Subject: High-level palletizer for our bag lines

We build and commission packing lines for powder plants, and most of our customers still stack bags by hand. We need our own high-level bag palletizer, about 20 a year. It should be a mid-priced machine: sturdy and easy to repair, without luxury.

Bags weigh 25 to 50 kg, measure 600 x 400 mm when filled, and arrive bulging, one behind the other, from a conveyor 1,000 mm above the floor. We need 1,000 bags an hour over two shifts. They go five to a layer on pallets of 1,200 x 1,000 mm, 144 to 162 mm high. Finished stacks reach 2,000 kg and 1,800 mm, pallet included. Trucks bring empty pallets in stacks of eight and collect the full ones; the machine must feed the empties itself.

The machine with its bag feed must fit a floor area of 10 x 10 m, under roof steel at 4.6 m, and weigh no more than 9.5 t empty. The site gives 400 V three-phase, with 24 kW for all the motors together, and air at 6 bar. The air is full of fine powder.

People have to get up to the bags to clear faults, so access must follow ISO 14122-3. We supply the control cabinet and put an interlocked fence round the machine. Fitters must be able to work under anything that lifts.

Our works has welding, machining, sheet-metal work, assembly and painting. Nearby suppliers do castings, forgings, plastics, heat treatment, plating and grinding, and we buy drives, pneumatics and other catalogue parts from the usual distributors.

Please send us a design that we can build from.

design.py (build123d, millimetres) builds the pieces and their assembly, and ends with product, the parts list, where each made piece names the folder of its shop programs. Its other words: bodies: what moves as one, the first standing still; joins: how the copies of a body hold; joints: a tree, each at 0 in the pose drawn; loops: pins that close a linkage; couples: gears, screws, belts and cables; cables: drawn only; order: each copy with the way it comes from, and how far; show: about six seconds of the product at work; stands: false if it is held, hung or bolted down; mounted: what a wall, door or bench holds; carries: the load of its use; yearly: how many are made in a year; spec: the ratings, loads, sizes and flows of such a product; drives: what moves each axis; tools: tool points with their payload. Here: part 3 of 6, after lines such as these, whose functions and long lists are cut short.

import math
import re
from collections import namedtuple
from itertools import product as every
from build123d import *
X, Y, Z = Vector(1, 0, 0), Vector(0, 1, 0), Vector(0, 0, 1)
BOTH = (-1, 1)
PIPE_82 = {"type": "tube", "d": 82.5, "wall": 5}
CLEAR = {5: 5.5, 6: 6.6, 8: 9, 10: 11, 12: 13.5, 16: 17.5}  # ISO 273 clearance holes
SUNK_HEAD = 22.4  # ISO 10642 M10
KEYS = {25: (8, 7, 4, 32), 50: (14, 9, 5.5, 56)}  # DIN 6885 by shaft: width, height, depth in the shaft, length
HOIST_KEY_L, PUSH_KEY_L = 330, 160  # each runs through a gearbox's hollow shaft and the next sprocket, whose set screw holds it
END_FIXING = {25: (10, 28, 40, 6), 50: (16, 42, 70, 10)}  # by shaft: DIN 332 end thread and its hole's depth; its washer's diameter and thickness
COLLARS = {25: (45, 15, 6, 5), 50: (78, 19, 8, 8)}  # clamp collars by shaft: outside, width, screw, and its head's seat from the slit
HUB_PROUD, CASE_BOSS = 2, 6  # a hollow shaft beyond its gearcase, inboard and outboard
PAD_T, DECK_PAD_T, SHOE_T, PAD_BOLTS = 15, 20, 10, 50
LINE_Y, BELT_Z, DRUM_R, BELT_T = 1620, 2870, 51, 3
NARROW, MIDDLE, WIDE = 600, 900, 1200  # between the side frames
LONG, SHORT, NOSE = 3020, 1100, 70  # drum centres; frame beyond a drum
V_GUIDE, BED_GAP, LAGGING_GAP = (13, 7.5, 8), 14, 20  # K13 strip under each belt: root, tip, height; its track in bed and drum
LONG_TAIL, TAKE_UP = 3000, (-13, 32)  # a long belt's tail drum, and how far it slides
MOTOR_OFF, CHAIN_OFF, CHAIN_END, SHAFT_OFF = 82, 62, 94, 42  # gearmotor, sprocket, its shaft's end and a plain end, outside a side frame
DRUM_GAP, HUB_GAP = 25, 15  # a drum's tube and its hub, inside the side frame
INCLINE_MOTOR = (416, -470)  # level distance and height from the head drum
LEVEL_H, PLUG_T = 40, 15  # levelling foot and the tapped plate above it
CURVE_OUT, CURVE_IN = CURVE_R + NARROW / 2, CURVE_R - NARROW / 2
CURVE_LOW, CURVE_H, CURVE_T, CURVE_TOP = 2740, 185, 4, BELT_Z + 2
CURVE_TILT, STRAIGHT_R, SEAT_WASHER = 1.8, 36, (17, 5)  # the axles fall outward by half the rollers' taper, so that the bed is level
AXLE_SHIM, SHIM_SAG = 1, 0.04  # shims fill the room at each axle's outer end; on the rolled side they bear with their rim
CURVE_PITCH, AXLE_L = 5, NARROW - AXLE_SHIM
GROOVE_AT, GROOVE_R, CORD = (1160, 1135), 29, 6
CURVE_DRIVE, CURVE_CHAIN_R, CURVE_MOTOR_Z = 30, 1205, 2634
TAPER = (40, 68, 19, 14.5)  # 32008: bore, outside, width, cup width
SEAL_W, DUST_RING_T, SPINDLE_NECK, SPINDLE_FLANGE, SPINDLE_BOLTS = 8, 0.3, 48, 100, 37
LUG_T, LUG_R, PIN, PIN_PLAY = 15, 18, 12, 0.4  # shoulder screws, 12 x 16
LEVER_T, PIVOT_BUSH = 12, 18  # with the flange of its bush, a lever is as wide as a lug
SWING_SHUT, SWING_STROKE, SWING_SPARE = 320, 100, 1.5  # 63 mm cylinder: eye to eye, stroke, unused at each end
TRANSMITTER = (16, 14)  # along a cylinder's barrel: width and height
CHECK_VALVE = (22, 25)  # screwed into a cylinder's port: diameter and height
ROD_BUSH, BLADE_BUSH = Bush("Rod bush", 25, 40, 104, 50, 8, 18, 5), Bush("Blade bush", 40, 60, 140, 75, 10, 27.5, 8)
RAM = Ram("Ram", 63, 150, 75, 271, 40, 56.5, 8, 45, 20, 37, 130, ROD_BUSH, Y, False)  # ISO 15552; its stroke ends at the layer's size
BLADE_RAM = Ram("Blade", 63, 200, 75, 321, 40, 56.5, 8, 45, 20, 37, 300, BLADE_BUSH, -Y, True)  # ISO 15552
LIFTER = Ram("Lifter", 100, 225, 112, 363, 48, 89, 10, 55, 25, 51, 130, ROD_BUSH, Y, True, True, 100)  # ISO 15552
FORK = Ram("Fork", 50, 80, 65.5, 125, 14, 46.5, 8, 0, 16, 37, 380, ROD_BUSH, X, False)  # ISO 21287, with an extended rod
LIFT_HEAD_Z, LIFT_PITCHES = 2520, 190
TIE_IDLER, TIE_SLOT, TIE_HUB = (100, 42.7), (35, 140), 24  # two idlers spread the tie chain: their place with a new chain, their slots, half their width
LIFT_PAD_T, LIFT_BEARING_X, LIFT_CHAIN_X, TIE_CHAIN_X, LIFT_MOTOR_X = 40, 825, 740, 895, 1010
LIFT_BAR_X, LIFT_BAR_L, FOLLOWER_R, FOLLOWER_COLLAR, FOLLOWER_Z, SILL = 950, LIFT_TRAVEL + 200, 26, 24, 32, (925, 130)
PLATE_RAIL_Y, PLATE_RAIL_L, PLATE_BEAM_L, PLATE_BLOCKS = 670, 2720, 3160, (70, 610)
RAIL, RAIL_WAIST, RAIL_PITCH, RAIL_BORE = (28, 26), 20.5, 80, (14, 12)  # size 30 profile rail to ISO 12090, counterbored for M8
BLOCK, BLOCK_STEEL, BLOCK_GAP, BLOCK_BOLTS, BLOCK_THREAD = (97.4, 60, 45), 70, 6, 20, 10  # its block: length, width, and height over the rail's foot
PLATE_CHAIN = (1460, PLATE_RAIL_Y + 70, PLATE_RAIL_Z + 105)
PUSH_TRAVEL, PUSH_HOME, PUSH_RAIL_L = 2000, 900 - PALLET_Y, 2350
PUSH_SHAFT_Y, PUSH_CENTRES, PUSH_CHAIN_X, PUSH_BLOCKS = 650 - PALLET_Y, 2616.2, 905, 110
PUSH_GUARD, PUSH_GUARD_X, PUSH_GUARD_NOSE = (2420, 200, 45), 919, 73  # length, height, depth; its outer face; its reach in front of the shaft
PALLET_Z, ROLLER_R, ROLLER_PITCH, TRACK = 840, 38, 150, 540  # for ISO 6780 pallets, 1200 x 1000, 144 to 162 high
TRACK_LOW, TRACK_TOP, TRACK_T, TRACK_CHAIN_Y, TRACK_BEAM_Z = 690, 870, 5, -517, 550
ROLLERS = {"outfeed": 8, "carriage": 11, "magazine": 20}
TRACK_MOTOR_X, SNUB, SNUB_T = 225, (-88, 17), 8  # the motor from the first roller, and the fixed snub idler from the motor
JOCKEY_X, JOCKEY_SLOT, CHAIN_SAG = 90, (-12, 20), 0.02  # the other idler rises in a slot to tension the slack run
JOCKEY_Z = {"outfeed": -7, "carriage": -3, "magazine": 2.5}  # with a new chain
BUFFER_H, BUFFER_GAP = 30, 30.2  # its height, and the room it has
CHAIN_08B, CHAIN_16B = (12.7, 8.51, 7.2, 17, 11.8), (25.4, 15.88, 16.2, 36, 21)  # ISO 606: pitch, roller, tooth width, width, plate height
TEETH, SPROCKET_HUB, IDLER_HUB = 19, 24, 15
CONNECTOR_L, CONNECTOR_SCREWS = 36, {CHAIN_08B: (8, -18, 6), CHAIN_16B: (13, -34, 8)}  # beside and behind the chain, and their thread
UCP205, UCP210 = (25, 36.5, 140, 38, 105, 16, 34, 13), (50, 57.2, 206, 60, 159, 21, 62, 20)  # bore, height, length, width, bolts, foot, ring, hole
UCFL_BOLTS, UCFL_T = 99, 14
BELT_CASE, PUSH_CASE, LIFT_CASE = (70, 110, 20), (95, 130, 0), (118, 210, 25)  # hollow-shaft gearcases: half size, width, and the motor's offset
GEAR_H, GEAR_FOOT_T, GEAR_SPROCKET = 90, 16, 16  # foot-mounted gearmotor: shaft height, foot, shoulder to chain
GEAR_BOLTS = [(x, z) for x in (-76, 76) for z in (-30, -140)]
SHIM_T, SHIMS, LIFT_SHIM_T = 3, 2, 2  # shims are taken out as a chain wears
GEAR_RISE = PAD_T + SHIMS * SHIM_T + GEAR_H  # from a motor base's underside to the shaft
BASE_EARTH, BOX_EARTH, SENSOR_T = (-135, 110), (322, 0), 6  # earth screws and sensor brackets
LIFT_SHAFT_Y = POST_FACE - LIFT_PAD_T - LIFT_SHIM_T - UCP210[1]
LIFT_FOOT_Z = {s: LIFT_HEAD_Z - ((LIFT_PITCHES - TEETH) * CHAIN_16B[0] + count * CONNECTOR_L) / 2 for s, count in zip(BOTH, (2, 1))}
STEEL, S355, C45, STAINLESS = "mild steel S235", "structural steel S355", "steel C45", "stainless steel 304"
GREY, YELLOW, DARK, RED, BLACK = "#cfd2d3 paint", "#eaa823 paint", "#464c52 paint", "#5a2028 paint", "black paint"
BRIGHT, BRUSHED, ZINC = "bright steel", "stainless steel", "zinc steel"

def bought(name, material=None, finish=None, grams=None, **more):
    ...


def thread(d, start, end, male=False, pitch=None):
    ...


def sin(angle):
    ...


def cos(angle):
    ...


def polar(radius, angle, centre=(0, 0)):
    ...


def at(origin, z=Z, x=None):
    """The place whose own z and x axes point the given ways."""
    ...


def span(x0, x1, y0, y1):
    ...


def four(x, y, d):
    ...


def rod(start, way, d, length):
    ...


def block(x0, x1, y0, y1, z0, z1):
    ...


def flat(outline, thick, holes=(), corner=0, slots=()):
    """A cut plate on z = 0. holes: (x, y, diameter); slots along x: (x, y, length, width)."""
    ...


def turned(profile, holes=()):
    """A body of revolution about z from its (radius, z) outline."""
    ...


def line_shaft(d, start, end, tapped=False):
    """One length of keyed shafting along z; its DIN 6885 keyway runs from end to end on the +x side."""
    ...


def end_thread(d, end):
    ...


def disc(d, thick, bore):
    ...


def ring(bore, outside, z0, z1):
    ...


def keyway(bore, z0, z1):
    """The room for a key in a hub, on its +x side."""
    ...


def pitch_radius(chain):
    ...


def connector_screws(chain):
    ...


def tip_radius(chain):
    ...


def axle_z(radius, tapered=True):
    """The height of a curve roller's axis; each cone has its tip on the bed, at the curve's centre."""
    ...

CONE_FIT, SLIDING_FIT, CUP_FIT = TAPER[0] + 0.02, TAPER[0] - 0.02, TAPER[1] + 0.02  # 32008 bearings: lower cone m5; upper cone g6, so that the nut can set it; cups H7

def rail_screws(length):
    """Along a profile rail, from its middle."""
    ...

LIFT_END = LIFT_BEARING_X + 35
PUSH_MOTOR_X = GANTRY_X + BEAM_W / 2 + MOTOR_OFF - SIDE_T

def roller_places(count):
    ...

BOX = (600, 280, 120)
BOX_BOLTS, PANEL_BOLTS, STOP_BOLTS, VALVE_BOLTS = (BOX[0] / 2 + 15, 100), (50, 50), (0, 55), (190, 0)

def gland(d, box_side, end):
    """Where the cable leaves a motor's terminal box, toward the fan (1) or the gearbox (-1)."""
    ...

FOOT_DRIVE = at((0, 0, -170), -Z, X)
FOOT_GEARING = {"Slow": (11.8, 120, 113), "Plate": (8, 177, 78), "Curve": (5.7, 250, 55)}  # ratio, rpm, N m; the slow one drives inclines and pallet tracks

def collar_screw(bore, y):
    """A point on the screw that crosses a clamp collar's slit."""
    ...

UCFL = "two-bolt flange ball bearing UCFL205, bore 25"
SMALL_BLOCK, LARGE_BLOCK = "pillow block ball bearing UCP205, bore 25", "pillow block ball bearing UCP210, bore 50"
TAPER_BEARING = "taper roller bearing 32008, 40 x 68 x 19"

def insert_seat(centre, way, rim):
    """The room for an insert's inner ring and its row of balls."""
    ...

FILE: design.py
def insert_ring(bore, rim, short, long):
    return turned([(bore / 2, -short), (rim / 2, -short), (rim / 2, -5), (rim / 2 + 4, -5), (rim / 2 + 4, 5), (rim / 2, 5), (rim / 2, long), (bore / 2, long)], [((0, 0, long - 4.5), X, 6, rim)])


@bought(UCFL, "cast iron", DARK, 535)
def make_flange_bearing():
    with BuildPart() as housing:
        with BuildSketch():
            Circle(34)
            with Locations((-UCFL_BOLTS / 2, 0), (UCFL_BOLTS / 2, 0)):
                Circle(15.5)
            Polygon((55, 14), (12, 31.5), (-12, 31.5), (-55, 14), (-55, -14), (-12, -31.5), (12, -31.5), (55, -14), align=None)
            with Locations((-UCFL_BOLTS / 2, 0), (UCFL_BOLTS / 2, 0)):
                Circle(7, mode=Mode.SUBTRACT)
        extrude(amount=UCFL_T)
        add(rod((0, 0, UCFL_T), Z, 62, 13))
        add(insert_seat((0, 0, 16), Z, 34), mode=Mode.SUBTRACT)
    return housing.part


@bought(UCFL, "bearing steel 100Cr6", BRIGHT, 86, threads=[thread(6, (17, 0, 15.3), (12.5, 0, 15.3))])
def make_flange_bearing_ring():
    return insert_ring(25, 34, 14.3, 19.8)


def pillow_block(size):
    _, height, length, width, bolts, foot, rim, hole = size
    with BuildPart() as housing:
        with BuildSketch():
            RectangleRounded(length, width, 0.3 * width)
            with Locations((-bolts / 2, 0), (bolts / 2, 0)):
                Circle(hole / 2, mode=Mode.SUBTRACT)
        extrude(amount=foot)
        with BuildSketch(Plane.XZ):
            with Locations((0, height)):
                Circle(height - 1)
            Rectangle(2 * height - 4, height, align=(Align.CENTER, Align.MIN))
        extrude(amount=0.3 * width, both=True)
        add(insert_seat((0, 0, height), Y, rim), mode=Mode.SUBTRACT)
    return housing.part


@bought(SMALL_BLOCK, "cast iron", DARK, 720)
def make_small_pillow_block():
    return pillow_block(UCP205)


@bought(SMALL_BLOCK, "bearing steel 100Cr6", BRIGHT, 86, threads=[thread(6, (17, 0, 15.3), (12.5, 0, 15.3))])
def make_small_pillow_ring():
    return insert_ring(25, 34, 14.3, 19.8)


@bought(LARGE_BLOCK, "cast iron", DARK, 2450)
def make_large_pillow_block():
    return pillow_block(UCP210)


@bought(LARGE_BLOCK, "bearing steel 100Cr6", BRIGHT, 351, threads=[thread(6, (31, 0, 28.1), (25, 0, 28.1))])
def make_large_pillow_ring():
    return insert_ring(50, 62, 19, 32.6)


@bought(TAPER_BEARING, "bearing steel 100Cr6", BRIGHT, 95)
def make_taper_cup():
    return turned([(28.05, 0), (TAPER[1] / 2, 0), (TAPER[1] / 2, TAPER[3]), (31.55, TAPER[3])])


@bought(TAPER_BEARING, "bearing steel 100Cr6", BRIGHT, 175)
def make_taper_cone():
    return turned([(TAPER[0] / 2, 0), (28, 0), (31.5, TAPER[3]), (26, TAPER[2]), (TAPER[0] / 2 + 1, TAPER[2]), (TAPER[0] / 2, TAPER[2] - 1)])


@bought("shaft seal 48 x 68 x 8, double lip", "rubber NBR", "black rubber", 25)
def make_spindle_seal():
    return ring(SPINDLE_NECK, CUP_FIT + 0.04, 0, SEAL_W)


@bought("steel sealing disc for a 32008 bearing", "spring steel", ZINC, 6)
def make_dust_ring():
    lip = TAPER[3] - TAPER[2] + 0.1
    return turned([(20.1, 0), (29, 0), (33, lip), (33.3, lip + DUST_RING_T), (29.2, DUST_RING_T), (20.1, DUST_RING_T)])


@bought("self-locking slotted nut KM8, M40 x 1.5", C45, BRIGHT, 85, threads=[thread(40, (0, 0, 0), (0, 0, 9), pitch=1.5)])
def make_spindle_nut():
    with BuildPart() as nut:
        with BuildSketch():
            Circle(29)
            Circle(20, mode=Mode.SUBTRACT)
            with PolarLocations(29, 4):
                Rectangle(5, 6, mode=Mode.SUBTRACT)
        extrude(amount=9)
    return nut.part


@bought("cam follower KRE52, 1 mm eccentric collar, stud M20 x 1.5", "bearing steel 100Cr6", BRIGHT, 470, threads=[thread(20, (0, 0, -18), (0, 0, -41), True, 1.5)])
def make_cam_follower():
    return turned([(0, -41), (10, -41), (10, -18), (FOLLOWER_COLLAR / 2 - 0.025, -18), (FOLLOWER_COLLAR / 2 - 0.025, 0), (18, 0), (18, 1), (FOLLOWER_R, 1), (FOLLOWER_R, 25), (0, 25)])


def rail_outline(play=0):
    (width, height), waist = RAIL, RAIL_WAIST / 2
    half = [(width / 2, 0), (width / 2, 9), (waist, 13), (waist, 17), (width / 2, 21), (width / 2, height - 2), (width / 2 - 2, height + play)]
    return [(x + play, z) for x, z in half] + [(-x - play, z) for x, z in reversed(half)]


def profile_rail(length):
    with BuildPart() as rail:
        with BuildSketch(Plane.YZ):
            Polygon(*rail_outline(), align=None)
        extrude(amount=length / 2, both=True)
        with Locations([(x, 0, RAIL[1]) for x in rail_screws(length)]):
            CounterBoreHole(CLEAR[8] / 2, RAIL_BORE[0] / 2, RAIL_BORE[1])
    return rail.part


@bought(f"profile guide rail, size 30, {PLATE_RAIL_L} long, with hole caps", "bearing steel 100Cr6", BRIGHT, 12200)
def make_plate_rail():
    return profile_rail(PLATE_RAIL_L)


@bought(f"profile guide rail, size 30, {PUSH_RAIL_L} long, with hole caps", "bearing steel 100Cr6", BRIGHT, 10500)
def make_pusher_rail():
    return profile_rail(PUSH_RAIL_L)


SHAFTING = "keyed shafting {} h9, keyway from end to end, {} long, ends chamfered"
SHAFT_ENDS = {"foot": (-LIFT_END, LIFT_END, False), "head": (-LIFT_END, TIE_CHAIN_X + 55, False),  # from, to, and whether that end is tapped
              "drive": (-LIFT_END, LIFT_MOTOR_X + LIFT_CASE[1] + CASE_BOSS, True), "pusher": (-PUSH_GUARD_X, PUSH_MOTOR_X + PUSH_CASE[1] + CASE_BOSS, True),
              "incline": (-NARROW / 2 - SHAFT_OFF, NARROW / 2 + CHAIN_END, False),
              **{width: (-width / 2 - SHAFT_OFF, width / 2 + MOTOR_OFF + BELT_CASE[1] + CASE_BOSS, True) for width in (NARROW, MIDDLE, WIDE)}}


def shafting(d, which):
    start, end, tapped = SHAFT_ENDS[which]
    grams = round(7.85e-3 * (math.pi / 4 * d ** 2 - KEYS[d][0] * KEYS[d][2]) * (end - start), -2)
    return bought(SHAFTING.format(d, round(end - start)) + ", one end tapped" * tapped, C45, BRIGHT, grams, threads=end_thread(d, end) if tapped else None)


@shafting(50, "foot")
def make_lift_foot_shaft():
    return line_shaft(50, *SHAFT_ENDS["foot"])


@shafting(50, "head")
def make_lift_head_shaft():
    return line_shaft(50, *SHAFT_ENDS["head"])


@shafting(50, "drive")
def make_lift_drive_shaft():
    return line_shaft(50, *SHAFT_ENDS["drive"])


@shafting(25, "pusher")
def make_pusher_shaft():
    return line_shaft(25, *SHAFT_ENDS["pusher"])


@shafting(25, "incline")
def make_incline_head_shaft():
    return line_shaft(25, *SHAFT_ENDS["incline"])


@shafting(25, NARROW)
def make_narrow_head_shaft():
    return line_shaft(25, *SHAFT_ENDS[NARROW])


@shafting(25, MIDDLE)
def make_turning_head_shaft():
    return line_shaft(25, *SHAFT_ENDS[MIDDLE])


@shafting(25, WIDE)
def make_grouping_head_shaft():
    return line_shaft(25, *SHAFT_ENDS[WIDE])


BLOCK_HOLES = four(BLOCK_BOLTS, BLOCK_BOLTS, 8)


@bought("linear guide block for a size 30 profile rail, no preload, double seals and scrapers, C 38.7 kN, C0 52.2 kN every way", "bearing steel 100Cr6", BRIGHT, 880,
        threads=[thread(d, (x, y, BLOCK[2]), (x, y, BLOCK[2] - BLOCK_THREAD)) for x, y, d in BLOCK_HOLES])
def make_rail_block():
    length, width, height = BLOCK
    with BuildPart() as runner:
        for long, less in ((BLOCK_STEEL, 0), (length, 1)):  # the body, and its end caps
            with BuildSketch(Plane.YZ):
                Polygon(*span(less - width / 2, width / 2 - less, BLOCK_GAP, height - less), align=None)
                Polygon(*rail_outline(0.04), align=None, mode=Mode.SUBTRACT)
            extrude(amount=long / 2, both=True)
        add([rod((x, y, height), -Z, d, BLOCK_THREAD) for x, y, d in BLOCK_HOLES], mode=Mode.SUBTRACT)
    return runner.part


def guide_bush(size):
    with BuildPart() as bush:
        with BuildSketch():
            Rectangle(size.flange, size.flange)
            Circle(0.62 * size.flange, mode=Mode.INTERSECT)
            with GridLocations(2 * size.bolts, 2 * size.bolts, 2, 2):
                Circle(CLEAR[size.screw] / 2, mode=Mode.SUBTRACT)
        extrude(amount=size.thick)
        add(rod((0, 0, 0), -Z, size.outside, size.length))
        add(rod((0, 0, size.thick), -Z, size.bore + 0.06, size.length + size.thick), mode=Mode.SUBTRACT)
    return bush.part


@bought("oil-free bronze guide bush in a square-flanged housing, 25 x 40 x 112, four M5 on PCD 51", "bronze", BRIGHT, 720)
def make_rod_bush():
    return guide_bush(ROD_BUSH)


@bought("oil-free bronze guide bush in a square-flanged housing, 40 x 60 x 150, four M8 on PCD 78", "bronze", BRIGHT, 2100)
def make_blade_bush():
    return guide_bush(BLADE_BUSH)


@bought("flanged bronze bush with graphite plugs, 12 x 18 x 15, flange 25 x 3", "bronze", "brass", 24)
def make_pivot_bush():
    outside, flange = PIVOT_BUSH / 2 + 0.02, LUG_T - LEVER_T
    return turned([(PIN / 2, 0), (12.5, 0), (12.5, flange), (outside, flange), (outside, LUG_T - 0.5), (outside - 0.5, LUG_T), (PIN / 2, LUG_T)])


# ---------------------------------------------------------------- bought: chains, belts and rollers

def toothed(chain, bore=0):
    """A sprocket's plate, centred on z = 0."""
    root, tip, step = pitch_radius(chain) - chain[1] / 2, tip_radius(chain), 360 / TEETH
    with BuildPart() as plate:
        with BuildSketch():
            Polygon(*[polar(r, step * (k + turn)) for k in range(TEETH) for r, turn in ((root, -0.2), (root, 0.2), (tip, 0.43), (tip, 0.57))], align=None)
            if bore:
                Circle(bore / 2, mode=Mode.SUBTRACT)
        extrude(amount=chain[2] / 2, both=True)
    return plate.part


def sprocket(chain, bore, hub, length):
    plate = toothed(chain)
    with BuildPart() as wheel:
        add(plate)
        add(rod((0, 0, 0), Z, hub, length))
        add([rod((0, 0, -10), Z, bore, length + 10), keyway(bore, -10, length), *[rod((0, 0, length - 10), way, 6, hub) for way in (X, Y)]], mode=Mode.SUBTRACT)
    return wheel.part


@bought("sprocket 08B-1, 19 teeth, bore 25, keyway 8", C45, "steel", 596, threads=[thread(6, (0, 27, 14), (0, 12.5, 14)), thread(6, (27, 0, 14), (15.8, 0, 14))])
def make_sprocket():
    return sprocket(CHAIN_08B, 25, 54, SPROCKET_HUB)


@bought("sprocket 16B-1, 19 teeth, bore 50, keyway 14", C45, "steel", 3200, threads=[thread(6, (0, 45, 30), (0, 25, 30)), thread(6, (45, 0, 30), (28.8, 0, 30))])
def make_lift_sprocket():
    return sprocket(CHAIN_16B, 50, 90, 40)


IDLER = "idler sprocket 08B-1, 19 teeth, with ball bearing, bore 16"
HEAVY_IDLER = "idler sprocket 16B-1, 19 teeth, with ball bearing on a spacer sleeve, bore 16"


def idler_wheel(chain, rim, hub, width):
    plate = toothed(chain)
    with BuildPart() as wheel:
        add(plate)
        Cylinder(hub / 2, width)
        add(insert_seat((0, 0, 0), Z, rim), mode=Mode.SUBTRACT)
    return wheel.part


def idler_sleeve(rim, half):
    return turned([(8.1, -half), (rim / 2, -half), (rim / 2, -5), (rim / 2 + 4, -5), (rim / 2 + 4, 5), (rim / 2, 5), (rim / 2, half), (8.1, half)])


@bought(IDLER, C45, "steel", 230)
def make_idler_sprocket():
    return idler_wheel(CHAIN_08B, 26, 46, 16)


@bought(IDLER, "bearing steel 100Cr6", BRIGHT, 90)
def make_idler_ring():
    return idler_sleeve(26, IDLER_HUB)


@bought(HEAVY_IDLER, C45, "steel", 2200)
def make_tie_idler_sprocket():
    return idler_wheel(CHAIN_16B, 36, 66, 28)


@bought(HEAVY_IDLER, "bearing steel 100Cr6", BRIGHT, 340)
def make_tie_idler_ring():
    return idler_sleeve(36, TIE_HUB)


def chain_path(chain, wheels, snubs=()):
    """Points along the pitch line, each with the way outward and half the chain's height there. The run that leaves the last snub idler sags."""
    pitch, height, path = chain[0], chain[4], []
    wheels = [(Vector(wheel), pitch_radius(chain) * (-1 if wheel in snubs else 1)) for wheel in wheels]

    def outward(first, second):
        run = second[0] - first[0]
        return math.degrees(math.atan2(run.Y, run.X) - math.acos((first[1] - second[1]) / run.length))

    for a, b, c in zip(wheels, wheels[1:] + wheels[:1], wheels[2:] + wheels[:2]):
        out = outward(a, b)
        start, end = (centre + polar(radius, out) for centre, radius in (a, b))
        run, wrap = end - start, (outward(b, c) - out) % math.copysign(360, b[1])
        steps, sag = 2 * round(run.length / pitch), CHAIN_SAG * run.length * any(a[0] == Vector(snub) for snub in snubs[-1:])
        path += [(start + run * (k / steps) - Y * (4 * sag * k * (steps - k) / steps ** 2), out, height / 2 * (0.72 if k % 2 else 1)) for k in range(steps)]
        path += [(b[0] + polar(b[1], out + wrap * k / 16), out + wrap * k / 16, height / 2) for k in range(16)]
    return path


def roller_chain(chain, wheels, snubs=(), riders=(), play=0.3):
    """A closed chain round equal sprockets, listed anticlockwise; snubs are those of them that lie outside it, riders are sprockets under a straight run."""
    _, _, tooth, width, _ = chain
    path = chain_path(chain, wheels, snubs)
    with BuildPart() as links:
        with BuildSketch():
            Polygon(*[spot + polar(half, angle) for spot, angle, half in path], align=None)
            Polygon(*[spot - polar(half, angle) for spot, angle, half in path], align=None, mode=Mode.SUBTRACT)
        extrude(amount=width)
        add([rod((x, y, (width - tooth) / 2 - play), Z, 2 * tip_radius(chain) + 0.1, tooth + 2 * play) for x, y in (*wheels, *riders)], mode=Mode.SUBTRACT, clean=False)
    return links.part


TRACK_MOTOR_Z = TRACK_BEAM_Z + PAD_T + GEAR_H


def track_wheels(kind):
    """The sprockets that a pallet conveyor's chain runs round, the two idlers among them, and the rollers between its ends."""
    first, *between, last = [(x, PALLET_Z - ROLLER_R) for x in roller_places(ROLLERS[kind])]
    snub, pinion, jockey = [(first[0] + TRACK_MOTOR_X + x, TRACK_MOTOR_Z + z) for x, z in (SNUB, (0, 0), (JOCKEY_X, JOCKEY_Z[kind]))]
    return [first, snub, pinion, jockey, last], [snub, jockey], between


@bought("roller chain 08B-1, 118 pitches, with connecting link", C45, "blackened steel", 1050)
def make_incline_chain():
    return roller_chain(CHAIN_08B, [(0, 0), INCLINE_MOTOR])


@bought("side-bow roller chain 08B-1, 60 pitches, with connecting link", C45, "blackened steel", 550)
def make_curve_chain():
    half, rise = CURVE_CHAIN_R * sin(CURVE_PITCH / 2), axle_z(CURVE_CHAIN_R) - CURVE_MOTOR_Z
    return roller_chain(CHAIN_08B, [(0, 0), (half, rise), (-half, rise)], play=2.4)


@bought("roller chain 08B-1, 192 pitches, with connecting link", C45, "blackened steel", 1680)
def make_outfeed_chain():
    return roller_chain(CHAIN_08B, *track_wheels("outfeed"))


@bought("roller chain 08B-1, 263 pitches, with cranked link", C45, "blackened steel", 2300)
def make_carriage_chain():
    return roller_chain(CHAIN_08B, *track_wheels("carriage"))


@bought("roller chain 08B-1, 476 pitches, with connecting link", C45, "blackened steel", 4200)
def make_magazine_chain():
    return roller_chain(CHAIN_08B, *track_wheels("magazine"))


@bought("roller chain 08B-1, 429 pitches, closed by its connector", C45, "blackened steel", 3830)
def make_pusher_chain():
    return roller_chain(CHAIN_08B, [(0, 0), (PUSH_CENTRES, 0)])


@bought("roller chain 08B-1, 474 pitches in two lengths, closed by its connectors", C45, "blackened steel", 4250)
def make_plate_chain():
    return roller_chain(CHAIN_08B, [(-PLATE_CHAIN[0], 0), (PLATE_CHAIN[0], 0)])


@bought(f"roller chain 16B-1, {LIFT_PITCHES} pitches in two lengths, closed by its two connectors", C45, "blackened steel", 13200)
def make_front_lift_chain():
    return roller_chain(CHAIN_16B, [(0, LIFT_FOOT_Z[-1]), (0, LIFT_HEAD_Z)])


@bought(f"roller chain 16B-1, {LIFT_PITCHES} pitches, closed by its connector", C45, "blackened steel", 13200)
def make_lift_chain():
    return roller_chain(CHAIN_16B, [(0, LIFT_FOOT_Z[1]), (0, LIFT_HEAD_Z)])


TIE_IDLERS = {"lower": (TIE_IDLER[0], -TIE_IDLER[1]), "upper": (-TIE_IDLER[0], TIE_IDLER[1])}


@bought("roller chain 16B-1, 128 pitches, with connecting link", C45, "blackened steel", 8800)
def make_tie_chain():
    return roller_chain(CHAIN_16B, [(-LIFT_SHAFT_Y, 0), TIE_IDLERS["lower"], (LIFT_SHAFT_Y, 0), TIE_IDLERS["upper"]])


def chain_connector(chain):
    # the chain's two ends are pinned to it, one through a tensioning screw, but the chain is drawn as a closed loop that passes through it
    x, y, d = CONNECTOR_SCREWS[chain]
    half, deep = chain[4] / 2 + 0.1, chain[3] / 2 + 0.1
    with BuildPart() as body:
        add(block(-x - 1.25 * d, x + 1.25 * d, y - 1.25 * d, deep, -CONNECTOR_L, 0))
        add([block(-half, half, -deep, deep, -CONNECTOR_L, 0), *[rod((u, v, 0), -Z, d, 20) for u, v, _ in connector_screws(chain)]], mode=Mode.SUBTRACT)
    return body.part


def connector_threads(chain):
    return [thread(d, (x, y, 0), (x, y, -20)) for x, y, d in connector_screws(chain)]


@bought("tensioning end connector, size 16B-1, with pins", C45, "blackened steel", 560, threads=connector_threads(CHAIN_16B))
def make_lift_connector():
    return chain_connector(CHAIN_16B)


@bought("tensioning end connector, size 08B-1, with pins", C45, "blackened steel", 230, threads=connector_threads(CHAIN_08B))
def make_small_connector():
    return chain_connector(CHAIN_08B)


def conveyor_belt(centres, width):
    root, tip, height = V_GUIDE
    half = [(DRUM_R - height, tip / 2), (DRUM_R + 0.03, root / 2), (DRUM_R + 0.03, width / 2 - 30), (DRUM_R + BELT_T, width / 2 - 30)]
    with BuildPart() as belt:
        for x, s in ((0, -1), (centres, 1)):
            with BuildSketch(Plane((x, 0, 0), Z * s, X * s), mode=Mode.PRIVATE) as section:
                Polygon(*reversed(half), *[(r, -y) for r, y in half], align=None)
            revolve(section.sketch.faces(), Axis((x, 0, 0), Y), 180)
            extrude(section.sketch, centres, dir=-X * s)
    return belt.part


@bought("rough-top conveyor belt 540 x 3, 6322 long, with K13 guide strip and hinge lacing", "rubber", "black rubber", 12400)
def make_long_belt():
    return conveyor_belt(LONG_TAIL, NARROW)


@bought("rough-top conveyor belt 540 x 3, 2522 long, with K13 guide strip and hinge lacing", "rubber", "black rubber", 4900)
def make_flattener_belt():
    return conveyor_belt(SHORT, NARROW)


@bought("low-friction conveyor belt 840 x 3, 2522 long, with K13 guide strip and hinge lacing", "rubber", "black rubber", 7650)
def make_turning_belt():
    return conveyor_belt(SHORT, MIDDLE)


@bought("low-friction conveyor belt 1140 x 3, 2522 long, with K13 guide strip and hinge lacing", "rubber", "black rubber", 10400)
def make_grouping_belt():
    return conveyor_belt(SHORT, WIDE)


def lagging(width):
    """One of a drum's two rubber sleeves; the belt's guide strip runs between them."""
    return ring(PIPE_82["d"] + 0.1, 2 * DRUM_R, LAGGING_GAP / 2, width / 2 - DRUM_GAP)


@bought("pulley lagging, rubber, 10 thick, 265 wide", "rubber", "black rubber", 870)
def make_narrow_lagging():
    return lagging(NARROW)


@bought("pulley lagging, rubber, 10 thick, 415 wide", "rubber", "black rubber", 1360)
def make_turning_lagging():
    return lagging(MIDDLE)


@bought("pulley lagging, rubber, 10 thick, 565 wide", "rubber", "black rubber", 1860)
def make_grouping_lagging():
    return lagging(WIDE)


def round_belt(radius):
    half, bend = radius * sin(CURVE_PITCH / 2), GROOVE_R + CORD / 2 + 0.05
    with BuildPart() as belt:
        for s in BOTH:
            with BuildSketch(Plane((s * half, -s * bend, 0), Y, X * s)):
                Circle(CORD / 2)
            revolve(axis=Axis((s * half, 0, 0), Z), revolution_arc=180)
            add(rod((-half, s * bend, 0), X, CORD, 2 * half))
    return belt.part


@bought("round belt, polyurethane, 6 x 360, fitted with 12% stretch", "TPU", "dark grey plastic", 15)
def make_outer_round_belt():
    return round_belt(GROOVE_AT[0])


@bought("round belt, polyurethane, 6 x 355, fitted with 12% stretch", "TPU", "dark grey plastic", 15)
def make_inner_round_belt():
    return round_belt(GROOVE_AT[1])


def axle(length, d, screw, spare=0):
    """A roller's fixed axle, tapped at both ends, with the inner rings of its two bearings."""
    rings = [p for z in (15, length - 27) for p in ((d / 2, z), (d / 2 + 5, z), (d / 2 + 5, z + 12), (d / 2, z + 12))]
    start, end = -spare, length + spare
    return turned([(0, start), (d / 2, start), *rings, (d / 2, end), (0, end)], [((0, 0, start), Z, screw, 22 + spare), ((0, 0, end), -Z, screw, 22 + spare)])


def roller_bore(length, d):
    races = [p for z in (length - 27, 15) for p in ((d / 2 + 1, z + 12.1), (d / 2 + 5.05, z + 12.1), (d / 2 + 5.05, z - 0.1), (d / 2 + 1, z - 0.1))]
    return [(d / 2 + 1, length - 6), *races, (d / 2 + 1, 6)]


def curve_roller(tapered=True):
    def rim(z):
        return (CURVE_TOP - axle_z(CURVE_IN + z, tapered), z)

    grooves = [p for z in sorted(r - CURVE_IN for r in GROOVE_AT) for p in (rim(z - 6), (GROOVE_R, z - 6), (GROOVE_R, z + 6), rim(z + 6))]
    return turned([rim(6), *grooves, rim(NARROW - 60), (24, NARROW - 60), (24, AXLE_L - 6), *roller_bore(AXLE_L, 14)])


def tilted_axle():
    """Its ends are faced to lie flat on the upright sides."""
    blank, level = axle(AXLE_L, 14, 8, spare=1), Vector(sin(CURVE_TILT), 0, cos(CURVE_TILT))
    with BuildPart() as faced:
        add(blank)
        split(bisect_by=Plane((0, 0, 0), z_dir=level))
        split(bisect_by=Plane(level * (AXLE_L - SHIM_SAG), z_dir=-level))
    return faced.part


TAPERED, DRIVEN, STRAIGHT = (f"{kind}, 600 between frames, axle {AXLE_L} long, two belt grooves, ball bearings" for kind in ("tapered conveyor roller", "tapered conveyor roller with 08B sprocket", "conveyor roller 72"))
CURVE_AXLE = [thread(8, (0, 0, 0), (0, 0, 22)), thread(8, (0, 0, AXLE_L), (0, 0, AXLE_L - 22))]
PALLET_ROLLER = "pallet conveyor roller 76 x 4, 1080 between frames, with 08B sprocket and ball bearings"


@bought(TAPERED, STEEL, ZINC, 2300)
def make_tapered_roller():
    return curve_roller()


@bought(TAPERED, STEEL, ZINC, 750, threads=CURVE_AXLE)
def make_tapered_axle():
    return tilted_axle()


@bought(DRIVEN, STEEL, ZINC, 2500)
def make_driven_roller():
    shell, plate = curve_roller(), Pos(0, 0, CURVE_CHAIN_R - CURVE_IN) * toothed(CHAIN_08B, 40)
    with BuildPart() as roller:
        add([shell, plate])
    return roller.part


@bought(DRIVEN, STEEL, ZINC, 750, threads=CURVE_AXLE)
def make_driven_axle():
    return tilted_axle()


@bought(STRAIGHT, STEEL, ZINC, 2300)
def make_straight_roller():
    return curve_roller(tapered=False)


@bought(STRAIGHT, STEEL, ZINC, 750, threads=CURVE_AXLE)
def make_straight_axle():
    return axle(AXLE_L, 14, 8)


@bought(PALLET_ROLLER, STEEL, ZINC, 8100)
def make_pallet_roller():
    shell = turned([(26, 6), (26, 36), (ROLLER_R, 36), (ROLLER_R, 2 * TRACK - 6), *roller_bore(2 * TRACK, 20)])
    plate = Pos(0, 0, TRACK + TRACK_CHAIN_Y) * toothed(CHAIN_08B, 40)
    with BuildPart() as roller:
        add([shell, plate])
    return roller.part


@bought(PALLET_ROLLER, STEEL, ZINC, 2700, threads=[thread(10, (0, 0, 0), (0, 0, 22)), thread(10, (0, 0, 2 * TRACK), (0, 0, 2 * TRACK - 22))])
def make_pallet_axle():
    return axle(2 * TRACK, 20, 10)


# ---------------------------------------------------------------- bought: air and electrics

RAM_63 = "ISO air cylinder 63 x 150, cushioned, with position switches and female rod thread, 1870 N at 6 bar"
BLADE_63 = "ISO air cylinder 63 x 200, cushioned, with position switches, pilot check valves and female rod thread, 1870 N at 6 bar"
RAM_100 = "ISO air cylinder 100 x 225, with a 4-20 mA position transmitter over its whole stroke, pilot check valves with flow controls and female rod thread, 4712 N at 6 bar"
RAM_50 = "short air cylinder 50 x 80, with position switches, extended rod with female thread, 1178 N at 6 bar"
SWING = "air cylinder 63 x 100, cushioned, with swivel eye, rod eye, position switches, pilot check valves and flow controls, 1870 N at 6 bar"
FLOATING = "low-friction air cylinder 63 x 100, cushioned, with swivel eye, rod eye, position switches and a flow control at its cap, 1870 N at 6 bar"


def barrel(side, z0, z1, cap, bore, rod_d, collar, valves=None, measured=False):
    """A reed switch lies at each end of its -x face, or a transmitter all along it; valves: the way its pilot check valves face."""
    with BuildPart() as body:
        for z, length, size in ((z0, cap, side), (z0, z1 - z0, side - 4), (z1 - cap, cap, side)):
            with BuildSketch(Plane.XY.offset(z)):
                RectangleRounded(size, size, 7)
            extrude(amount=length)
        if collar:
            add(rod((0, 0, z1), Z, collar, 25))
        if measured:
            add(block(-side / 2 - TRANSMITTER[1], 3 - side / 2, -TRANSMITTER[0] / 2, TRANSMITTER[0] / 2, z0 + cap + 2, z1 - cap - 2))
        else:
            add([block(-side / 2 - 3, 3 - side / 2, -4, 4, z, z + 25) for z in (z0 + cap + 2, z1 - cap - 27)])
        if valves is not None:
            add([rod(valves * side / 2 + Z * z, valves, *CHECK_VALVE) for z in (z0 + cap / 2, z1 - cap / 2)])
        add([rod((0, 0, z0 + cap), Z, bore, z1 - z0 - 2 * cap), rod((0, 0, z1 - cap), Z, rod_d + 0.1, cap + 25)], mode=Mode.SUBTRACT)
    return body.part


def guided_barrel(ram):
    blank = barrel(ram.side, -ram.body, 0, ram.cap, ram.bore, ram.rod, ram.collar, ram.ports if ram.locked else None, ram.measured)
    with BuildPart() as body:
        add(blank)
        add([rod((x, y, 0), -Z, d, 17) for x, y, d in four(ram.bolts / 2, ram.bolts / 2, ram.screw)], mode=Mode.SUBTRACT)
    return body.part


def guided_piston(ram):
    back, front, rim = ram.cap - ram.body, -ram.cap - ram.stroke, ram.bore / 2 - 0.05
    return turned([(0, back), (rim, back), (rim, front), (ram.rod / 2, front), (ram.rod / 2, ram.out), (0, ram.out)], [((0, 0, ram.out), -Z, 10, 22)])


def barrel_threads(ram):
    return [thread(d, (x, y, 0), (x, y, -17)) for x, y, d in four(ram.bolts / 2, ram.bolts / 2, ram.screw)]


def rod_thread(ram):
    return [thread(10, (0, 0, ram.out), (0, 0, ram.out - 22))]


@bought(RAM_63, "aluminium", "anodised aluminium", 1800, threads=barrel_threads(RAM))
def make_ram_barrel():
    return guided_barrel(RAM)


@bought(RAM_63, C45, "chrome", 800, threads=rod_thread(RAM))
def make_ram_rod():
    return guided_piston(RAM)


@bought(BLADE_63, "aluminium", "anodised aluminium", 2180, threads=barrel_threads(BLADE_RAM))
def make_blade_barrel():
    return guided_barrel(BLADE_RAM)


@bought(BLADE_63, C45, "chrome", 920, threads=rod_thread(BLADE_RAM))
def make_blade_rod():
    return guided_piston(BLADE_RAM)


@bought(RAM_100, "aluminium", "anodised aluminium", 4000, threads=barrel_threads(LIFTER))
def make_lifter_barrel():
    return guided_barrel(LIFTER)


@bought(RAM_100, C45, "chrome", 1750, threads=rod_thread(LIFTER))
def make_lifter_rod():
    return guided_piston(LIFTER)


@bought(RAM_50, "aluminium", "anodised aluminium", 800, threads=barrel_threads(FORK))
def make_fork_barrel():
    return guided_barrel(FORK)


@bought(RAM_50, C45, "chrome", 300, threads=rod_thread(FORK))
def make_fork_rod():
    return guided_piston(FORK)


def pivot_eye(z, toward):
    with BuildPart() as eye:
        with BuildSketch(Plane.YZ):
            SlotCenterPoint((0, z + toward * 12), (0, z), 28)
            with Locations((0, z)):
                Circle(PIN / 2, mode=Mode.SUBTRACT)
        extrude(amount=LUG_T / 2, both=True)
    return eye.part


def pivoted_barrel(valves=None):
    blank, eye = barrel(75, 30, 236, 35, 63, 20, 45, valves), pivot_eye(0, 1)
    with BuildPart() as body:
        add([blank, eye])
    return body.part


def pivoted_piston():
    blank = turned([(0, 65), (31.45, 65), (31.45, 201 - SWING_STROKE), (10, 201 - SWING_STROKE), (10, SWING_SHUT - 45), (7, SWING_SHUT - 45), (7, SWING_SHUT - 25), (0, SWING_SHUT - 25)])
    eye = pivot_eye(SWING_SHUT, -1)
    with BuildPart() as piston:
        add([blank, eye])
    return piston.part


@bought(SWING, "aluminium", "anodised aluminium", 1900)
def make_swing_barrel():
    return pivoted_barrel(X)


@bought(SWING, C45, "chrome", 800)
def make_swing_rod():
    return pivoted_piston()


@bought(FLOATING, "aluminium", "anodised aluminium", 1750)
def make_flattener_barrel():
    return pivoted_barrel()


@bought(FLOATING, C45, "chrome", 800)
def make_flattener_rod():
    return pivoted_piston()


def enclosure(length, height, depth, screws):
    """A case on z = 0 with a lid seam and a fixing lug at each screw."""
    with BuildPart() as case:
        for z, deep, less in ((0, depth - 14, 0), (0, depth, 4), (depth - 12, 12, 0)):
            with BuildSketch(Plane.XY.offset(z)):
                RectangleRounded(length - less, height - less, 8)
            extrude(amount=deep)
        with BuildSketch():
            with Locations(screws):
                Rectangle(36, 36)
                Circle(CLEAR[6] / 2, mode=Mode.SUBTRACT)
        extrude(amount=5)
    return case.part


@bought("terminal box 600 x 280 x 120, IP65, with 400 V 63 A terminals, a screened 24 V compartment, earth bar and cable glands", STEEL, GREY, 10500)
def make_terminal_box():
    return enclosure(*BOX, [p[:2] for p in four(*BOX_BOLTS, 0)])

@bought("valve manifold, eight double-solenoid valves 24 V 2 W (5/2, and 5/3 for the lifters), with filter regulator, a relieving precision regulator for the flattener, and monitored dump valve", "aluminium", "anodised aluminium", 4200)
def make_valve_manifold():
    base = enclosure(350, 100, 35, [(s * VALVE_BOLTS[0], 0) for s in BOTH])
    with BuildPart() as manifold:
        add(base)
        add([block(-165 + 30 * k, -140 + 30 * k, -45, 45, 35, 80) for k in range(8)])
        add([block(95, 165, -35, 35, 35, 100), rod((130, -130, 68), Y, 50, 210), rod((-32, -95, 57), Y, 24, 50)])
    return manifold.part


STOP_STATION = "emergency stop station 24 V, 40 mm mushroom, 2 NC"


@bought(STOP_STATION, "PC", "yellow plastic", 200)
def make_stop_station():
    return enclosure(72, 80, 60, [(0, s * STOP_BOLTS[1]) for s in BOTH])


@bought(STOP_STATION, "PC", "red plastic", 30)
def make_stop_button():
    return turned([(0, 60), (12, 60), (12, 76), (20, 76), (20, 86), (14, 91), (0, 91)])


TOUCH_PANEL = "operator touch panel 10 inch, 24 V 12 W, in its case, four M6 threads 100 apart"


@bought(TOUCH_PANEL, "aluminium", "#e4e5e3 paint", 3800, threads=[thread(6, (x, y, 0), (x, y, 12)) for x, y, _ in four(*PANEL_BOLTS, 6)])
def make_touch_panel():
    with BuildPart() as case:
        with BuildSketch():
            RectangleRounded(300, 250, 12)
        extrude(amount=70)
        add(block(-115, 115, -90, 90, 66, 70), mode=Mode.SUBTRACT)
        add([rod((x, y, 0), Z, d, 12) for x, y, d in four(*PANEL_BOLTS, 6)], mode=Mode.SUBTRACT)
    return case.part


@bought(TOUCH_PANEL, "glass", "#4f7fc4 plastic", 300)
def make_touch_screen():
    with BuildPart() as screen:
        add(block(-113.5, 113.5, -88.5, 88.5, 66, 69))
    return screen.part


def sensor():
    return turned([(0, -45), (9, -45), (9, -4), (13, -4), (13, 0), (9, 0), (9, 24), (0, 24)])


@bought("photoelectric sensor M18, 24 V 30 mA, PNP", "brass", "black plastic", 70, threads=[thread(18, (0, 0, 0), (0, 0, 24), True, 1)])
def make_photo_eye():
    return sensor()


@bought("inductive proximity sensor M18, 20 mm range, 24 V 15 mA, PNP", "brass", "chrome", 70, threads=[thread(18, (0, 0, 0), (0, 0, 24), True, 1)])
def make_proximity_sensor():
    return sensor()


# ---------------------------------------------------------------- bought: fasteners

HEXAGON = {8: (13, 5.3, 6.8), 10: (16, 6.4, 8.4), 12: (18, 7.5, 10.8), 16: (24, 10, 14.8), 18: (24, 0, 4), 20: (30, 0, 18)}  # across flats, head, nut


def hex_bolt(d, length):
    with BuildPart() as bolt:
        with BuildSketch():
            RegularPolygon(HEXAGON[d][0] / 2, 6, major_radius=False)
        extrude(amount=HEXAGON[d][1])
        add(rod((0, 0, 0), -Z, d, length))
    return bolt.part


def hex_nut(d):
    with BuildPart() as nut:
        with BuildSketch():
            RegularPolygon(HEXAGON[d][0] / 2, 6, major_radius=False)
            Circle(d / 2, mode=Mode.SUBTRACT)
        extrude(amount=HEXAGON[d][2])
    return nut.part


def socket_screw(profile, key, depth):
    blank = turned(profile)
    with BuildPart() as screw:
        add(blank)
        with BuildSketch(Plane.XY.offset(profile[-1][1])):
            RegularPolygon(key / 2, 6, major_radius=False)
        extrude(amount=-depth, mode=Mode.SUBTRACT)
    return screw.part


def cap_screw(d, length):
    head, key = {5: (4.25, 4), 6: (5, 5), 8: (6.5, 6), 10: (8, 8)}[d]
    return socket_screw([(0, -length), (d / 2, -length), (d / 2, 0), (head, 0), (head, d), (0, d)], key, d / 2)


@bought("ISO4017 M10x16", finish=ZINC)
def make_bolt_m10x16():
    return hex_bolt(10, 16)


@bought("ISO4017 M10x25", finish=ZINC)
def make_bolt_m10x25():
    return hex_bolt(10, 25)


@bought("ISO4017 M10x30", finish=ZINC)
def make_bolt_m10x30():
    return hex_bolt(10, 30)


@bought("ISO4017 M10x60", finish=ZINC)
def make_bolt_m10x60():
    return hex_bolt(10, 60)


@bought("ISO4017 M10x90", finish=ZINC)
def make_bolt_m10x90():
    return hex_bolt(10, 90)


@bought("ISO4017 M12x25", finish=ZINC)
def make_bolt_m12x25():
    return hex_bolt(12, 25)


@bought("ISO4017 M12x30", finish=ZINC)
def make_bolt_m12x30():
    return hex_bolt(12, 30)


@bought("ISO4017 M12x35", finish=ZINC)
def make_bolt_m12x35():
    return hex_bolt(12, 35)


@bought("ISO4017 M16x30", finish=ZINC)
def make_bolt_m16x30():
    return hex_bolt(16, 30)


@bought("ISO4017 M16x35", finish=ZINC)
def make_bolt_m16x35():
    return hex_bolt(16, 35)


@bought("ISO4017 M16x40", finish=ZINC)
def make_bolt_m16x40():
    return hex_bolt(16, 40)


@bought("ISO4017 M16x45", finish=ZINC)
def make_bolt_m16x45():
    return hex_bolt(16, 45)


@bought("ISO4017 M16x50", finish=ZINC)
def make_bolt_m16x50():
    return hex_bolt(16, 50)


@bought("ISO4017 M16x60", finish=ZINC)
def make_bolt_m16x60():
    return hex_bolt(16, 60)


@bought("ISO4017 M16x80", finish=ZINC)
def make_bolt_m16x80():
    return hex_bolt(16, 80)


@bought("ISO4032 M10", finish=ZINC)
def make_nut_m10():
    return hex_nut(10)


@bought("ISO4032 M12", finish=ZINC)
def make_nut_m12():
    return hex_nut(12)


@bought("ISO4032 M16", finish=ZINC)
def make_nut_m16():
    return hex_nut(16)


@bought("ISO4762 M5x16", finish=ZINC)
def make_screw_m5x16():
    return cap_screw(5, 16)


@bought("ISO4762 M6x8", finish=ZINC)
def make_screw_m6x8():
    return cap_screw(6, 8)


@bought("ISO4762 M6x12", finish=ZINC)
def make_screw_m6x12():
    return cap_screw(6, 12)


@bought("ISO4762 M6x16", finish=ZINC)
def make_screw_m6x16():
    return cap_screw(6, 16)


@bought("ISO4762 M6x25", finish=ZINC)
def make_screw_m6x25():
    return cap_screw(6, 25)


@bought("ISO4762 M8x20", finish=ZINC)
def make_screw_m8x20():
    return cap_screw(8, 20)


@bought("ISO4762 M8x25", finish=ZINC)
def make_screw_m8x25():
    return cap_screw(8, 25)


@bought("ISO4762 M8x30", finish=ZINC)
def make_screw_m8x30():
    return cap_screw(8, 30)


@bought("ISO4762 M8x40", finish=ZINC)
def make_screw_m8x40():
    return cap_screw(8, 40)


@bought("ISO4762 M10x30", finish=ZINC)
def make_screw_m10x30():
    return cap_screw(10, 30)


@bought("ISO4762 M10x35", finish=ZINC)
def make_screw_m10x35():
    return cap_screw(10, 35)


@bought("ISO10642 M10x30", finish=ZINC)
def make_sunk_screw():
    return socket_screw([(0, -30), (5, -30), (5, 5 - SUNK_HEAD / 2), (SUNK_HEAD / 2, 0), (0, 0)], 6, 4)


@bought("ISO7380 M6x8", finish=ZINC)
def make_button_screw():
    return socket_screw([(0, -8), (3, -8), (3, 0), (5.25, 0), (5.25, 0.5), (4.5, 1.7), (2.6, 3.3), (0, 3.3)], 4, 2)


@bought("ISO4026 M6x6")
def make_grub_screw():
    return socket_screw([(0, -6), (2, -6), (3, -5), (3, 0), (0, 0)], 3, 3)


def shoulder_screw(shoulder, tail, head):
    shank, top = PIN / 2 - 0.025, shoulder + head
    return socket_screw([(0, -tail), (5, -tail), (5, 0), (shank, 0), (shank, shoulder), (9, shoulder), (9, top), (0, top)], 6, 5)


@bought("shoulder screw 12 x 16, thread M10 x 14", "alloy steel 42CrMo4", "blackened steel", 38, threads=[thread(10, (0, 0, 0), (0, 0, -14), True)])
def make_shoulder_screw():
    return shoulder_screw(16, 14, 9)


@bought("shoulder screw 12 x 20, M10, ISO 7379, 12.9", "alloy steel 42CrMo4", "blackened steel", 40, threads=[thread(10, (0, 0, 0), (0, 0, -16), True)])
def make_long_shoulder_screw():
    return shoulder_screw(20, 16, 8)


@bought("spherical washer with conical seat, DIN 6319 C and D, for M8", C45, ZINC, 7)
def make_spherical_washer():
    # both rings are drawn as one, at the axle's tilt
    outside, height = SEAT_WASHER
    blank = ring(CLEAR[8], outside, 0, height + 1)
    with BuildPart() as washer:
        add(blank)
        split(bisect_by=Plane((0, 0, height), z_dir=(sin(CURVE_TILT), 0, -cos(CURVE_TILT))))
    return washer.part


@bought("shim ring 8 x 14 x 1, steel, DIN 988", "steel strip, cold rolled", BRIGHT, 0.8)
def make_axle_shim():
    # drawn at its nominal size; the fitter picks rings of 0.2 to 1 mm to fill the room that the welded frame leaves
    return disc(14, AXLE_SHIM, 8.1)


@bought("ISO4032 M20x1.5", finish=ZINC)
def make_follower_nut():
    return hex_nut(20)


@bought("sensor nut M18 x 1", "brass", "chrome", 8, threads=[thread(18, (0, 0, 0), (0, 0, 4), pitch=1)])
def make_sensor_nut():
    return hex_nut(18)


def parallel_key(bore, length=None):
    width, height, depth, usual = KEYS[bore]
    with BuildPart() as key:
        with BuildSketch(Plane.YZ.offset(bore / 2 - depth)):
            SlotOverall(length or usual, width, rotation=90)
        extrude(amount=height)
    return key.part


@bought("shaft key 8 x 7 x 32, round ends", C45, BRIGHT, 13)
def make_key():
    return parallel_key(25)


@bought("shaft key 14 x 9 x 56, round ends", C45, BRIGHT, 52)
def make_lift_key():
    return parallel_key(50)


@bought(f"shaft key 14 x 9 x {HOIST_KEY_L}, round ends", C45, BRIGHT, 325)
def make_hoist_key():
    return parallel_key(50, HOIST_KEY_L)


@bought(f"shaft key 8 x 7 x {PUSH_KEY_L}, round ends", C45, BRIGHT, 70)
def make_pusher_key():
    return parallel_key(25, PUSH_KEY_L)


BELT_KEY_L = HUB_PROUD + BELT_CASE[1] + CASE_BOSS  # it lies between the collar and the end washer


@bought(f"shaft key 8 x 7 x {BELT_KEY_L}, round ends", C45, BRIGHT, 51)
def make_belt_key():
    return parallel_key(25, BELT_KEY_L)


@bought("adjustable machine foot, M12 stem, 50 mm base with anchor lug", STEEL, ZINC, 230, threads=[thread(12, (0, 0, 25), (0, 0, 75), True)])
def make_levelling_foot():
    stem, tab = turned([(0, 0), (25, 0), (25, 5), (10, 17), (8, 25), (6, 25), (6, 75), (0, 75)]), flat(span(0, 58, -15, 15), 3, [(45, 0, CLEAR[10])], 8)
    with BuildPart() as foot:
        add([stem, tab])
    return foot.part


@bought("rubber grommet for a 50 mm hole, 50 x 40, 6 mm panel", "rubber", "black rubber", 18, flexible=True)
def make_grommet():
    return turned([(20, -9), (24.5, -9), (26.5, -6), (25, -6), (25, 0), (29, 0), (29, 3), (20, 3)])


@bought("bare crimp cable lug M6, 6 mm2", "copper, tinned", "tin", 2)
def make_earth_lug():
    with BuildPart() as terminal:
        with BuildSketch():
            Circle(6)
            Rectangle(13, 5, align=(Align.MIN, Align.CENTER))
            Circle(3.2, mode=Mode.SUBTRACT)
        extrude(amount=1)
        add(rod((12, 0, 3.1), X, 6, 7))
        add(rod((14, 0, 3.1), X, 4.2, 5), mode=Mode.SUBTRACT)
    return terminal.part


@bought("rubber buffer 50 x 30, stud M10", "rubber NR", "black rubber", 95, threads=[thread(10, (0, 0, 0), (0, 0, -12), True)])
def make_buffer():
    return turned([(0, -12), (5, -12), (5, 0), (25, 0), (22, BUFFER_H), (0, BUFFER_H)])


# ---------------------------------------------------------------- where the pieces go, and in which order

COPIES, BODIES, GROUPS, PORTS, CABLES = {}, {"frame": []}, [], {}, []
JOINS, JOINTS, COUPLES, LOOPS, DRIVES, MOUNTED = [], [], [], [], [], []


class Bench:
    """A sub-assembly with its own frame. It notes each copy's place, body, welds and way in."""

    def __init__(self, name, base=Location(), body="frame", steps=None):
        self.name, self.base, self.body, self.steps = name, base, body, [] if steps is None else steps

    def within(self, place=Location(), body=None):
        return Bench(self.name, self.base * place, body or self.body, self.steps)

    def aside(self, name, place=Location(), body=None):
        return Bench(name, self.base * place, body or self.body)

    def point(self, p):
        return [round(v, 4) for v in (self.base * Pos(Vector(p))).position]

    def way(self, v):
        return [round(c, 7) for c in (self.base * Pos(Vector(v))).position - self.base.position]

    def copy(self, piece, place, body=None):
        COPIES.setdefault(piece, []).append(self.base * place)
        name = f"{piece}-{len(COPIES[piece])}"
        BODIES.setdefault(body or self.body, []).append(name)
        return name

    def step(self, names, come, travel=60):
        """come: a direction, a whole move, or a list of moves from the place outward."""
        if isinstance(come, list):
            self.steps.append({"put": names, "path": [self.way(v) for v in come]})
        else:
            self.steps.append({"put": names, "from": self.way(come.normalized()), "travel": round(come.length) if come.length > 2 else travel})

    def put(self, piece, place, come=None, weld=()):
        """One copy; it comes along its own z unless another way is given."""
        name = self.copy(piece, place)
        self.step([name], Plane(place).z_dir if come is None else come)
        JOINS.extend([name, other, "weld"] for other in weld)
        return name

    def several(self, piece, points, way, x=None, come=None):
        """Screws or nuts that all go in the same way."""
        for point in points:
            self.put(piece, at(point, way, x), come)

    def unit(self, fixed, moving, body, place, come=None, inner=Location()):
        """The two halves of a bought unit."""
        names = [self.copy(fixed, place), self.copy(moving, place * inner, body)]
        self.step(names, Plane(place).z_dir if come is None else come)
        return names

    def wind(self, piece, place):
        name = self.copy(piece, place)
        self.steps.append({"put": [name], "in_place": "wound"})  # it is laid on open, then laced, linked or, if a round belt, welded
        return name

    def fit(self, group, come):
        GROUPS.append(group.name)
        name = f"{group.name} {GROUPS.count(group.name)}"
        self.steps.append({"group": name, "steps": group.steps})
        self.step(["@" + name], come, 400)

    def spot(self, p):
        return self.body, Vector(self.point(p))

    def port(self, name, place, straight=60):
        """A cable or hose leaves here, along the place's z."""
        PORTS.setdefault(name, []).append([self.within(place).spot((0, 0, z)) for z in (0, straight)])

    def joint(self, name, kind, point, axis, limits=None, **more):
        JOINTS.append({"name": name, "type": kind, "on": self.body, "moves": name, "at": self.point(point), "axis": self.way(axis), **({"range": limits} if limits else {}), **more})
        return name


def drive(joint, by, rated, speed, brake=False, peak=1.8):
    DRIVES.append({"joint": joint, "by": by, "rated": rated, "peak": round(peak * rated), "speed": speed, "brake": brake})


def belted(follows, driver, between, belt, **ratio):
    COUPLES.append({"follows": follows, "drive": driver, "between": between, "belt": belt, **ratio})


def upright(origin, facing):
    """A place whose z is level and whose y points up."""
    return at(origin, facing, Z.cross(facing))


def knee(bench, piece, size, corner, way, weld):
    along, inward = (way + Z).normalized(), (Z - way).normalized()
    bench.put(piece, at(Vector(corner) - (along + inward) * size / 2, along, inward), -inward, weld)


def keyed_sprocket(bench, place, key="Key", key_l=KEYS[25][3], come=Z):
    """One set screw bears on the shaft, and one on the key."""
    hub = bench.within(place)
    if key:
        hub.put(key, Pos(0, 0, 27 - key_l / 2), X)
    name = hub.put("Sprocket", Pos(), come)
    hub.put("Grub screw", at((0, 18.5, 14), Y))
    hub.put("Grub screw", at((21.5, 0, 14), X))
    return name


def chain_on(bench, piece, place, chain=CHAIN_08B):
    return bench.wind(piece, place * Pos(0, 0, -chain[3] / 2))


def earth(bench, spot, *way):
    """A frame's own earth screw on a bare patch; its lead leaves along y and takes that way to a terminal box."""
    bench.put("Earth lug", at(spot, Z, Y), Z * 20)
    bench.put("Screw M6x8", Pos(spot) * Pos(0, 0, 1), Z * 20)
    cable(EARTH, *[bench.spot(p) for p in (Vector(spot) + (0, 16, 3), Vector(spot) + (0, 50, 3), *way)], finish="#7fa832 plastic")


def terminal_box(plate):
    earth(plate, (*BOX_EARTH, 8), (BOX_EARTH[0], 50, 40), (BOX[0] / 2, 50, 40))
    plate.put("Terminal box", Pos(0, 0, 8))
    plate.several("Screw M6x12", four(*BOX_BOLTS, 13), Z)


def motor_base(shims=SHIMS):
    """Its place, from a foot-mounted gearmotor's sprocket."""
    return at((0, -GEAR_H - shims * SHIM_T - PAD_T, -GEAR_SPROCKET), Y, X)


def foot_gearmotor(bench, name, place, word="Slow", shims=SHIMS):
    """place: its sprocket's middle."""
    case, base = bench.within(place * Pos(0, 0, -GEAR_SPROCKET)), bench.within(place * motor_base(shims))
    base.several("Motor shim", [(0, 0, PAD_T + k * SHIM_T) for k in range(shims)], Z)
    unit, (_, rpm, torque) = case.aside("gearmotor"), FOOT_GEARING[word]
    drive(name, unit.unit(f"{word} gearmotor", f"{word} motor output", case.joint(name, "hinge", (0, 0, 0), Z), Pos()), torque, 6 * rpm, True)
    pinion = keyed_sprocket(unit.within(body=name), Pos(0, 0, GEAR_SPROCKET), key=None)
    case.fit(unit, Z * -60)
    case.port(name, FOOT_DRIVE * gland(160, 0, 1))
    case.several("Screw M10x35" if shims else "Screw M10x30", [(x, GEAR_FOOT_T - GEAR_H, z) for x, z in GEAR_BOLTS], Y)
    earth(base, (*BASE_EARTH, PAD_T), (-60, 160, GEAR_RISE + 62), (102, 160, GEAR_RISE + 62), (102, 160, GEAR_RISE), (102, 211, GEAR_RISE))
    return pinion


def collar_on(seat, piece, d, shaft, come):
    JOINS.append([seat.put(piece, Pos(), come), shaft, "clamp"])
    seat.put({25: "Screw M6x16", 50: "Screw M8x25"}[d], at(collar_screw(d, COLLARS[d][3]), Y), Y * 40)


def end_bolt(end, d):
    washer, bolt = {25: ("End washer", "Bolt M10x25"), 50: ("Lift end washer", "Bolt M16x40")}[d]
    end.put(washer, Pos())
    end.put(bolt, Pos(0, 0, END_FIXING[d][3]))


def hollow_gearmotor(bench, word, body, place, d, case, turn=0, key=None):
    """Its hollow shaft is held between a clamp collar and a washer on the shaft's end. turn: where the key lies.
    The collar clears a key that comes from a sprocket, and is turned across a key of the hub's own, to shut it in."""
    hub, length = bench.within(place * Rot(0, 0, turn), body), case[1] + CASE_BOSS
    shaft = next(name for name in BODIES[body] if " shaft-" in name)
    collar_on(hub.within(Pos(0, 0, -HUB_PROUD - COLLARS[d][1]) * Rot(0, 0, 90 if key else 0)), {25: "Clamp collar", 50: "Lift collar"}[d], d, shaft, Z * (length + 30))
    if key:
        hub.put(key, Pos(0, 0, (length - HUB_PROUD) / 2), X)
    halves = bench.unit(f"{word} gearmotor", f"{word} motor output", body, place, Plane(place).z_dir * (length + 10), Rot(0, 0, turn))
    end_bolt(hub.within(Pos(0, 0, length)), d)
    return halves


def levelling_foot(bench, place):
    bench.put("Nut M12", place * at((0, 0, LEVEL_H), -Z))
    MOUNTED.append(bench.put("Levelling foot", place, -Z))


def idler(bench, name, place, bolt="Bolt M16x50", word="Idler", half=IDLER_HUB):
    bench.within(place).joint(name, "hinge", (0, 0, 0), Z)
    _, wheel = bench.unit(f"{word} ring", f"{word} sprocket", name, place)
    bench.put(bolt, place * Pos(0, 0, half))
    return wheel


def pillow(bench, size, place, shaft):
    """A pillow block pushed onto its shaft; place: the insert's middle, z toward the shaft's end, y away from the foot."""
    data, word, end = (UCP205, "Small", 15.3) if size == 25 else (UCP210, "Large", 28.1)
    foot = at((0, -data[1], 0), Y, X)
    bench.unit(f"{word} pillow block", f"{word} pillow ring", shaft, place * foot, Plane(place).z_dir, foot.inverse() * Rot(0, 0, 90))
    bench.within(place, shaft).put("Grub screw", at((0, size / 2 + 6, end), Y))


def pillow_bolts(bench, data, place, bolt):
    bench.within(place).several(bolt, [(s * data[4] / 2, data[5] - data[1], 0) for s in BOTH], Y)


def swing_cylinder(bench, name, rear, front, out, moved, side=1, then=(), locked=True):
    """A cylinder between two shoulder screws; rear and front are the middles of their seats."""
    eye = Vector(front) + out * (LUG_T / 2 + PIN_PLAY / 2)
    heel = Vector(rear) + out * (eye - Vector(rear)).dot(out)
    run = eye - heel
    out_by = run.length - SWING_SHUT
    tube = bench.within(body=bench.joint(f"{name} barrel", "hinge", heel, out))
    piston = tube.joint(f"{name} rod", "slide", eye, run.normalized(), [round(-out_by, 2), round(SWING_STROKE - out_by, 2)])
    place = at(heel, run.normalized(), out * side)
    word = "Swing" if locked else "Flattener"
    names = tube.unit(f"{word} barrel", f"{word} rod", piston, place, [out * 60, *then], Pos(0, 0, out_by))
    for z in (47, 219):
        tube.port(name, place * at((37.5 + CHECK_VALVE[1] * locked, 0, z), X), 45)
    tube.port(f"{name} switches", place * at((-40.5, 0, 80), -X), 25)
    bench.put("Shoulder screw", at(rear, out))
    bench.within(body=moved).put("Shoulder screw", at(front, out))
    LOOPS.append({"between": [piston, moved], "at": bench.point(eye), "axis": bench.way(out)})
    return names


def pivot_bush(bench, arm, place):
    """place: the face of its flange, which takes the thrust against the lug."""
    JOINS.append([bench.put("Pivot bush", place, Plane(place).z_dir * -20), arm, "press"])
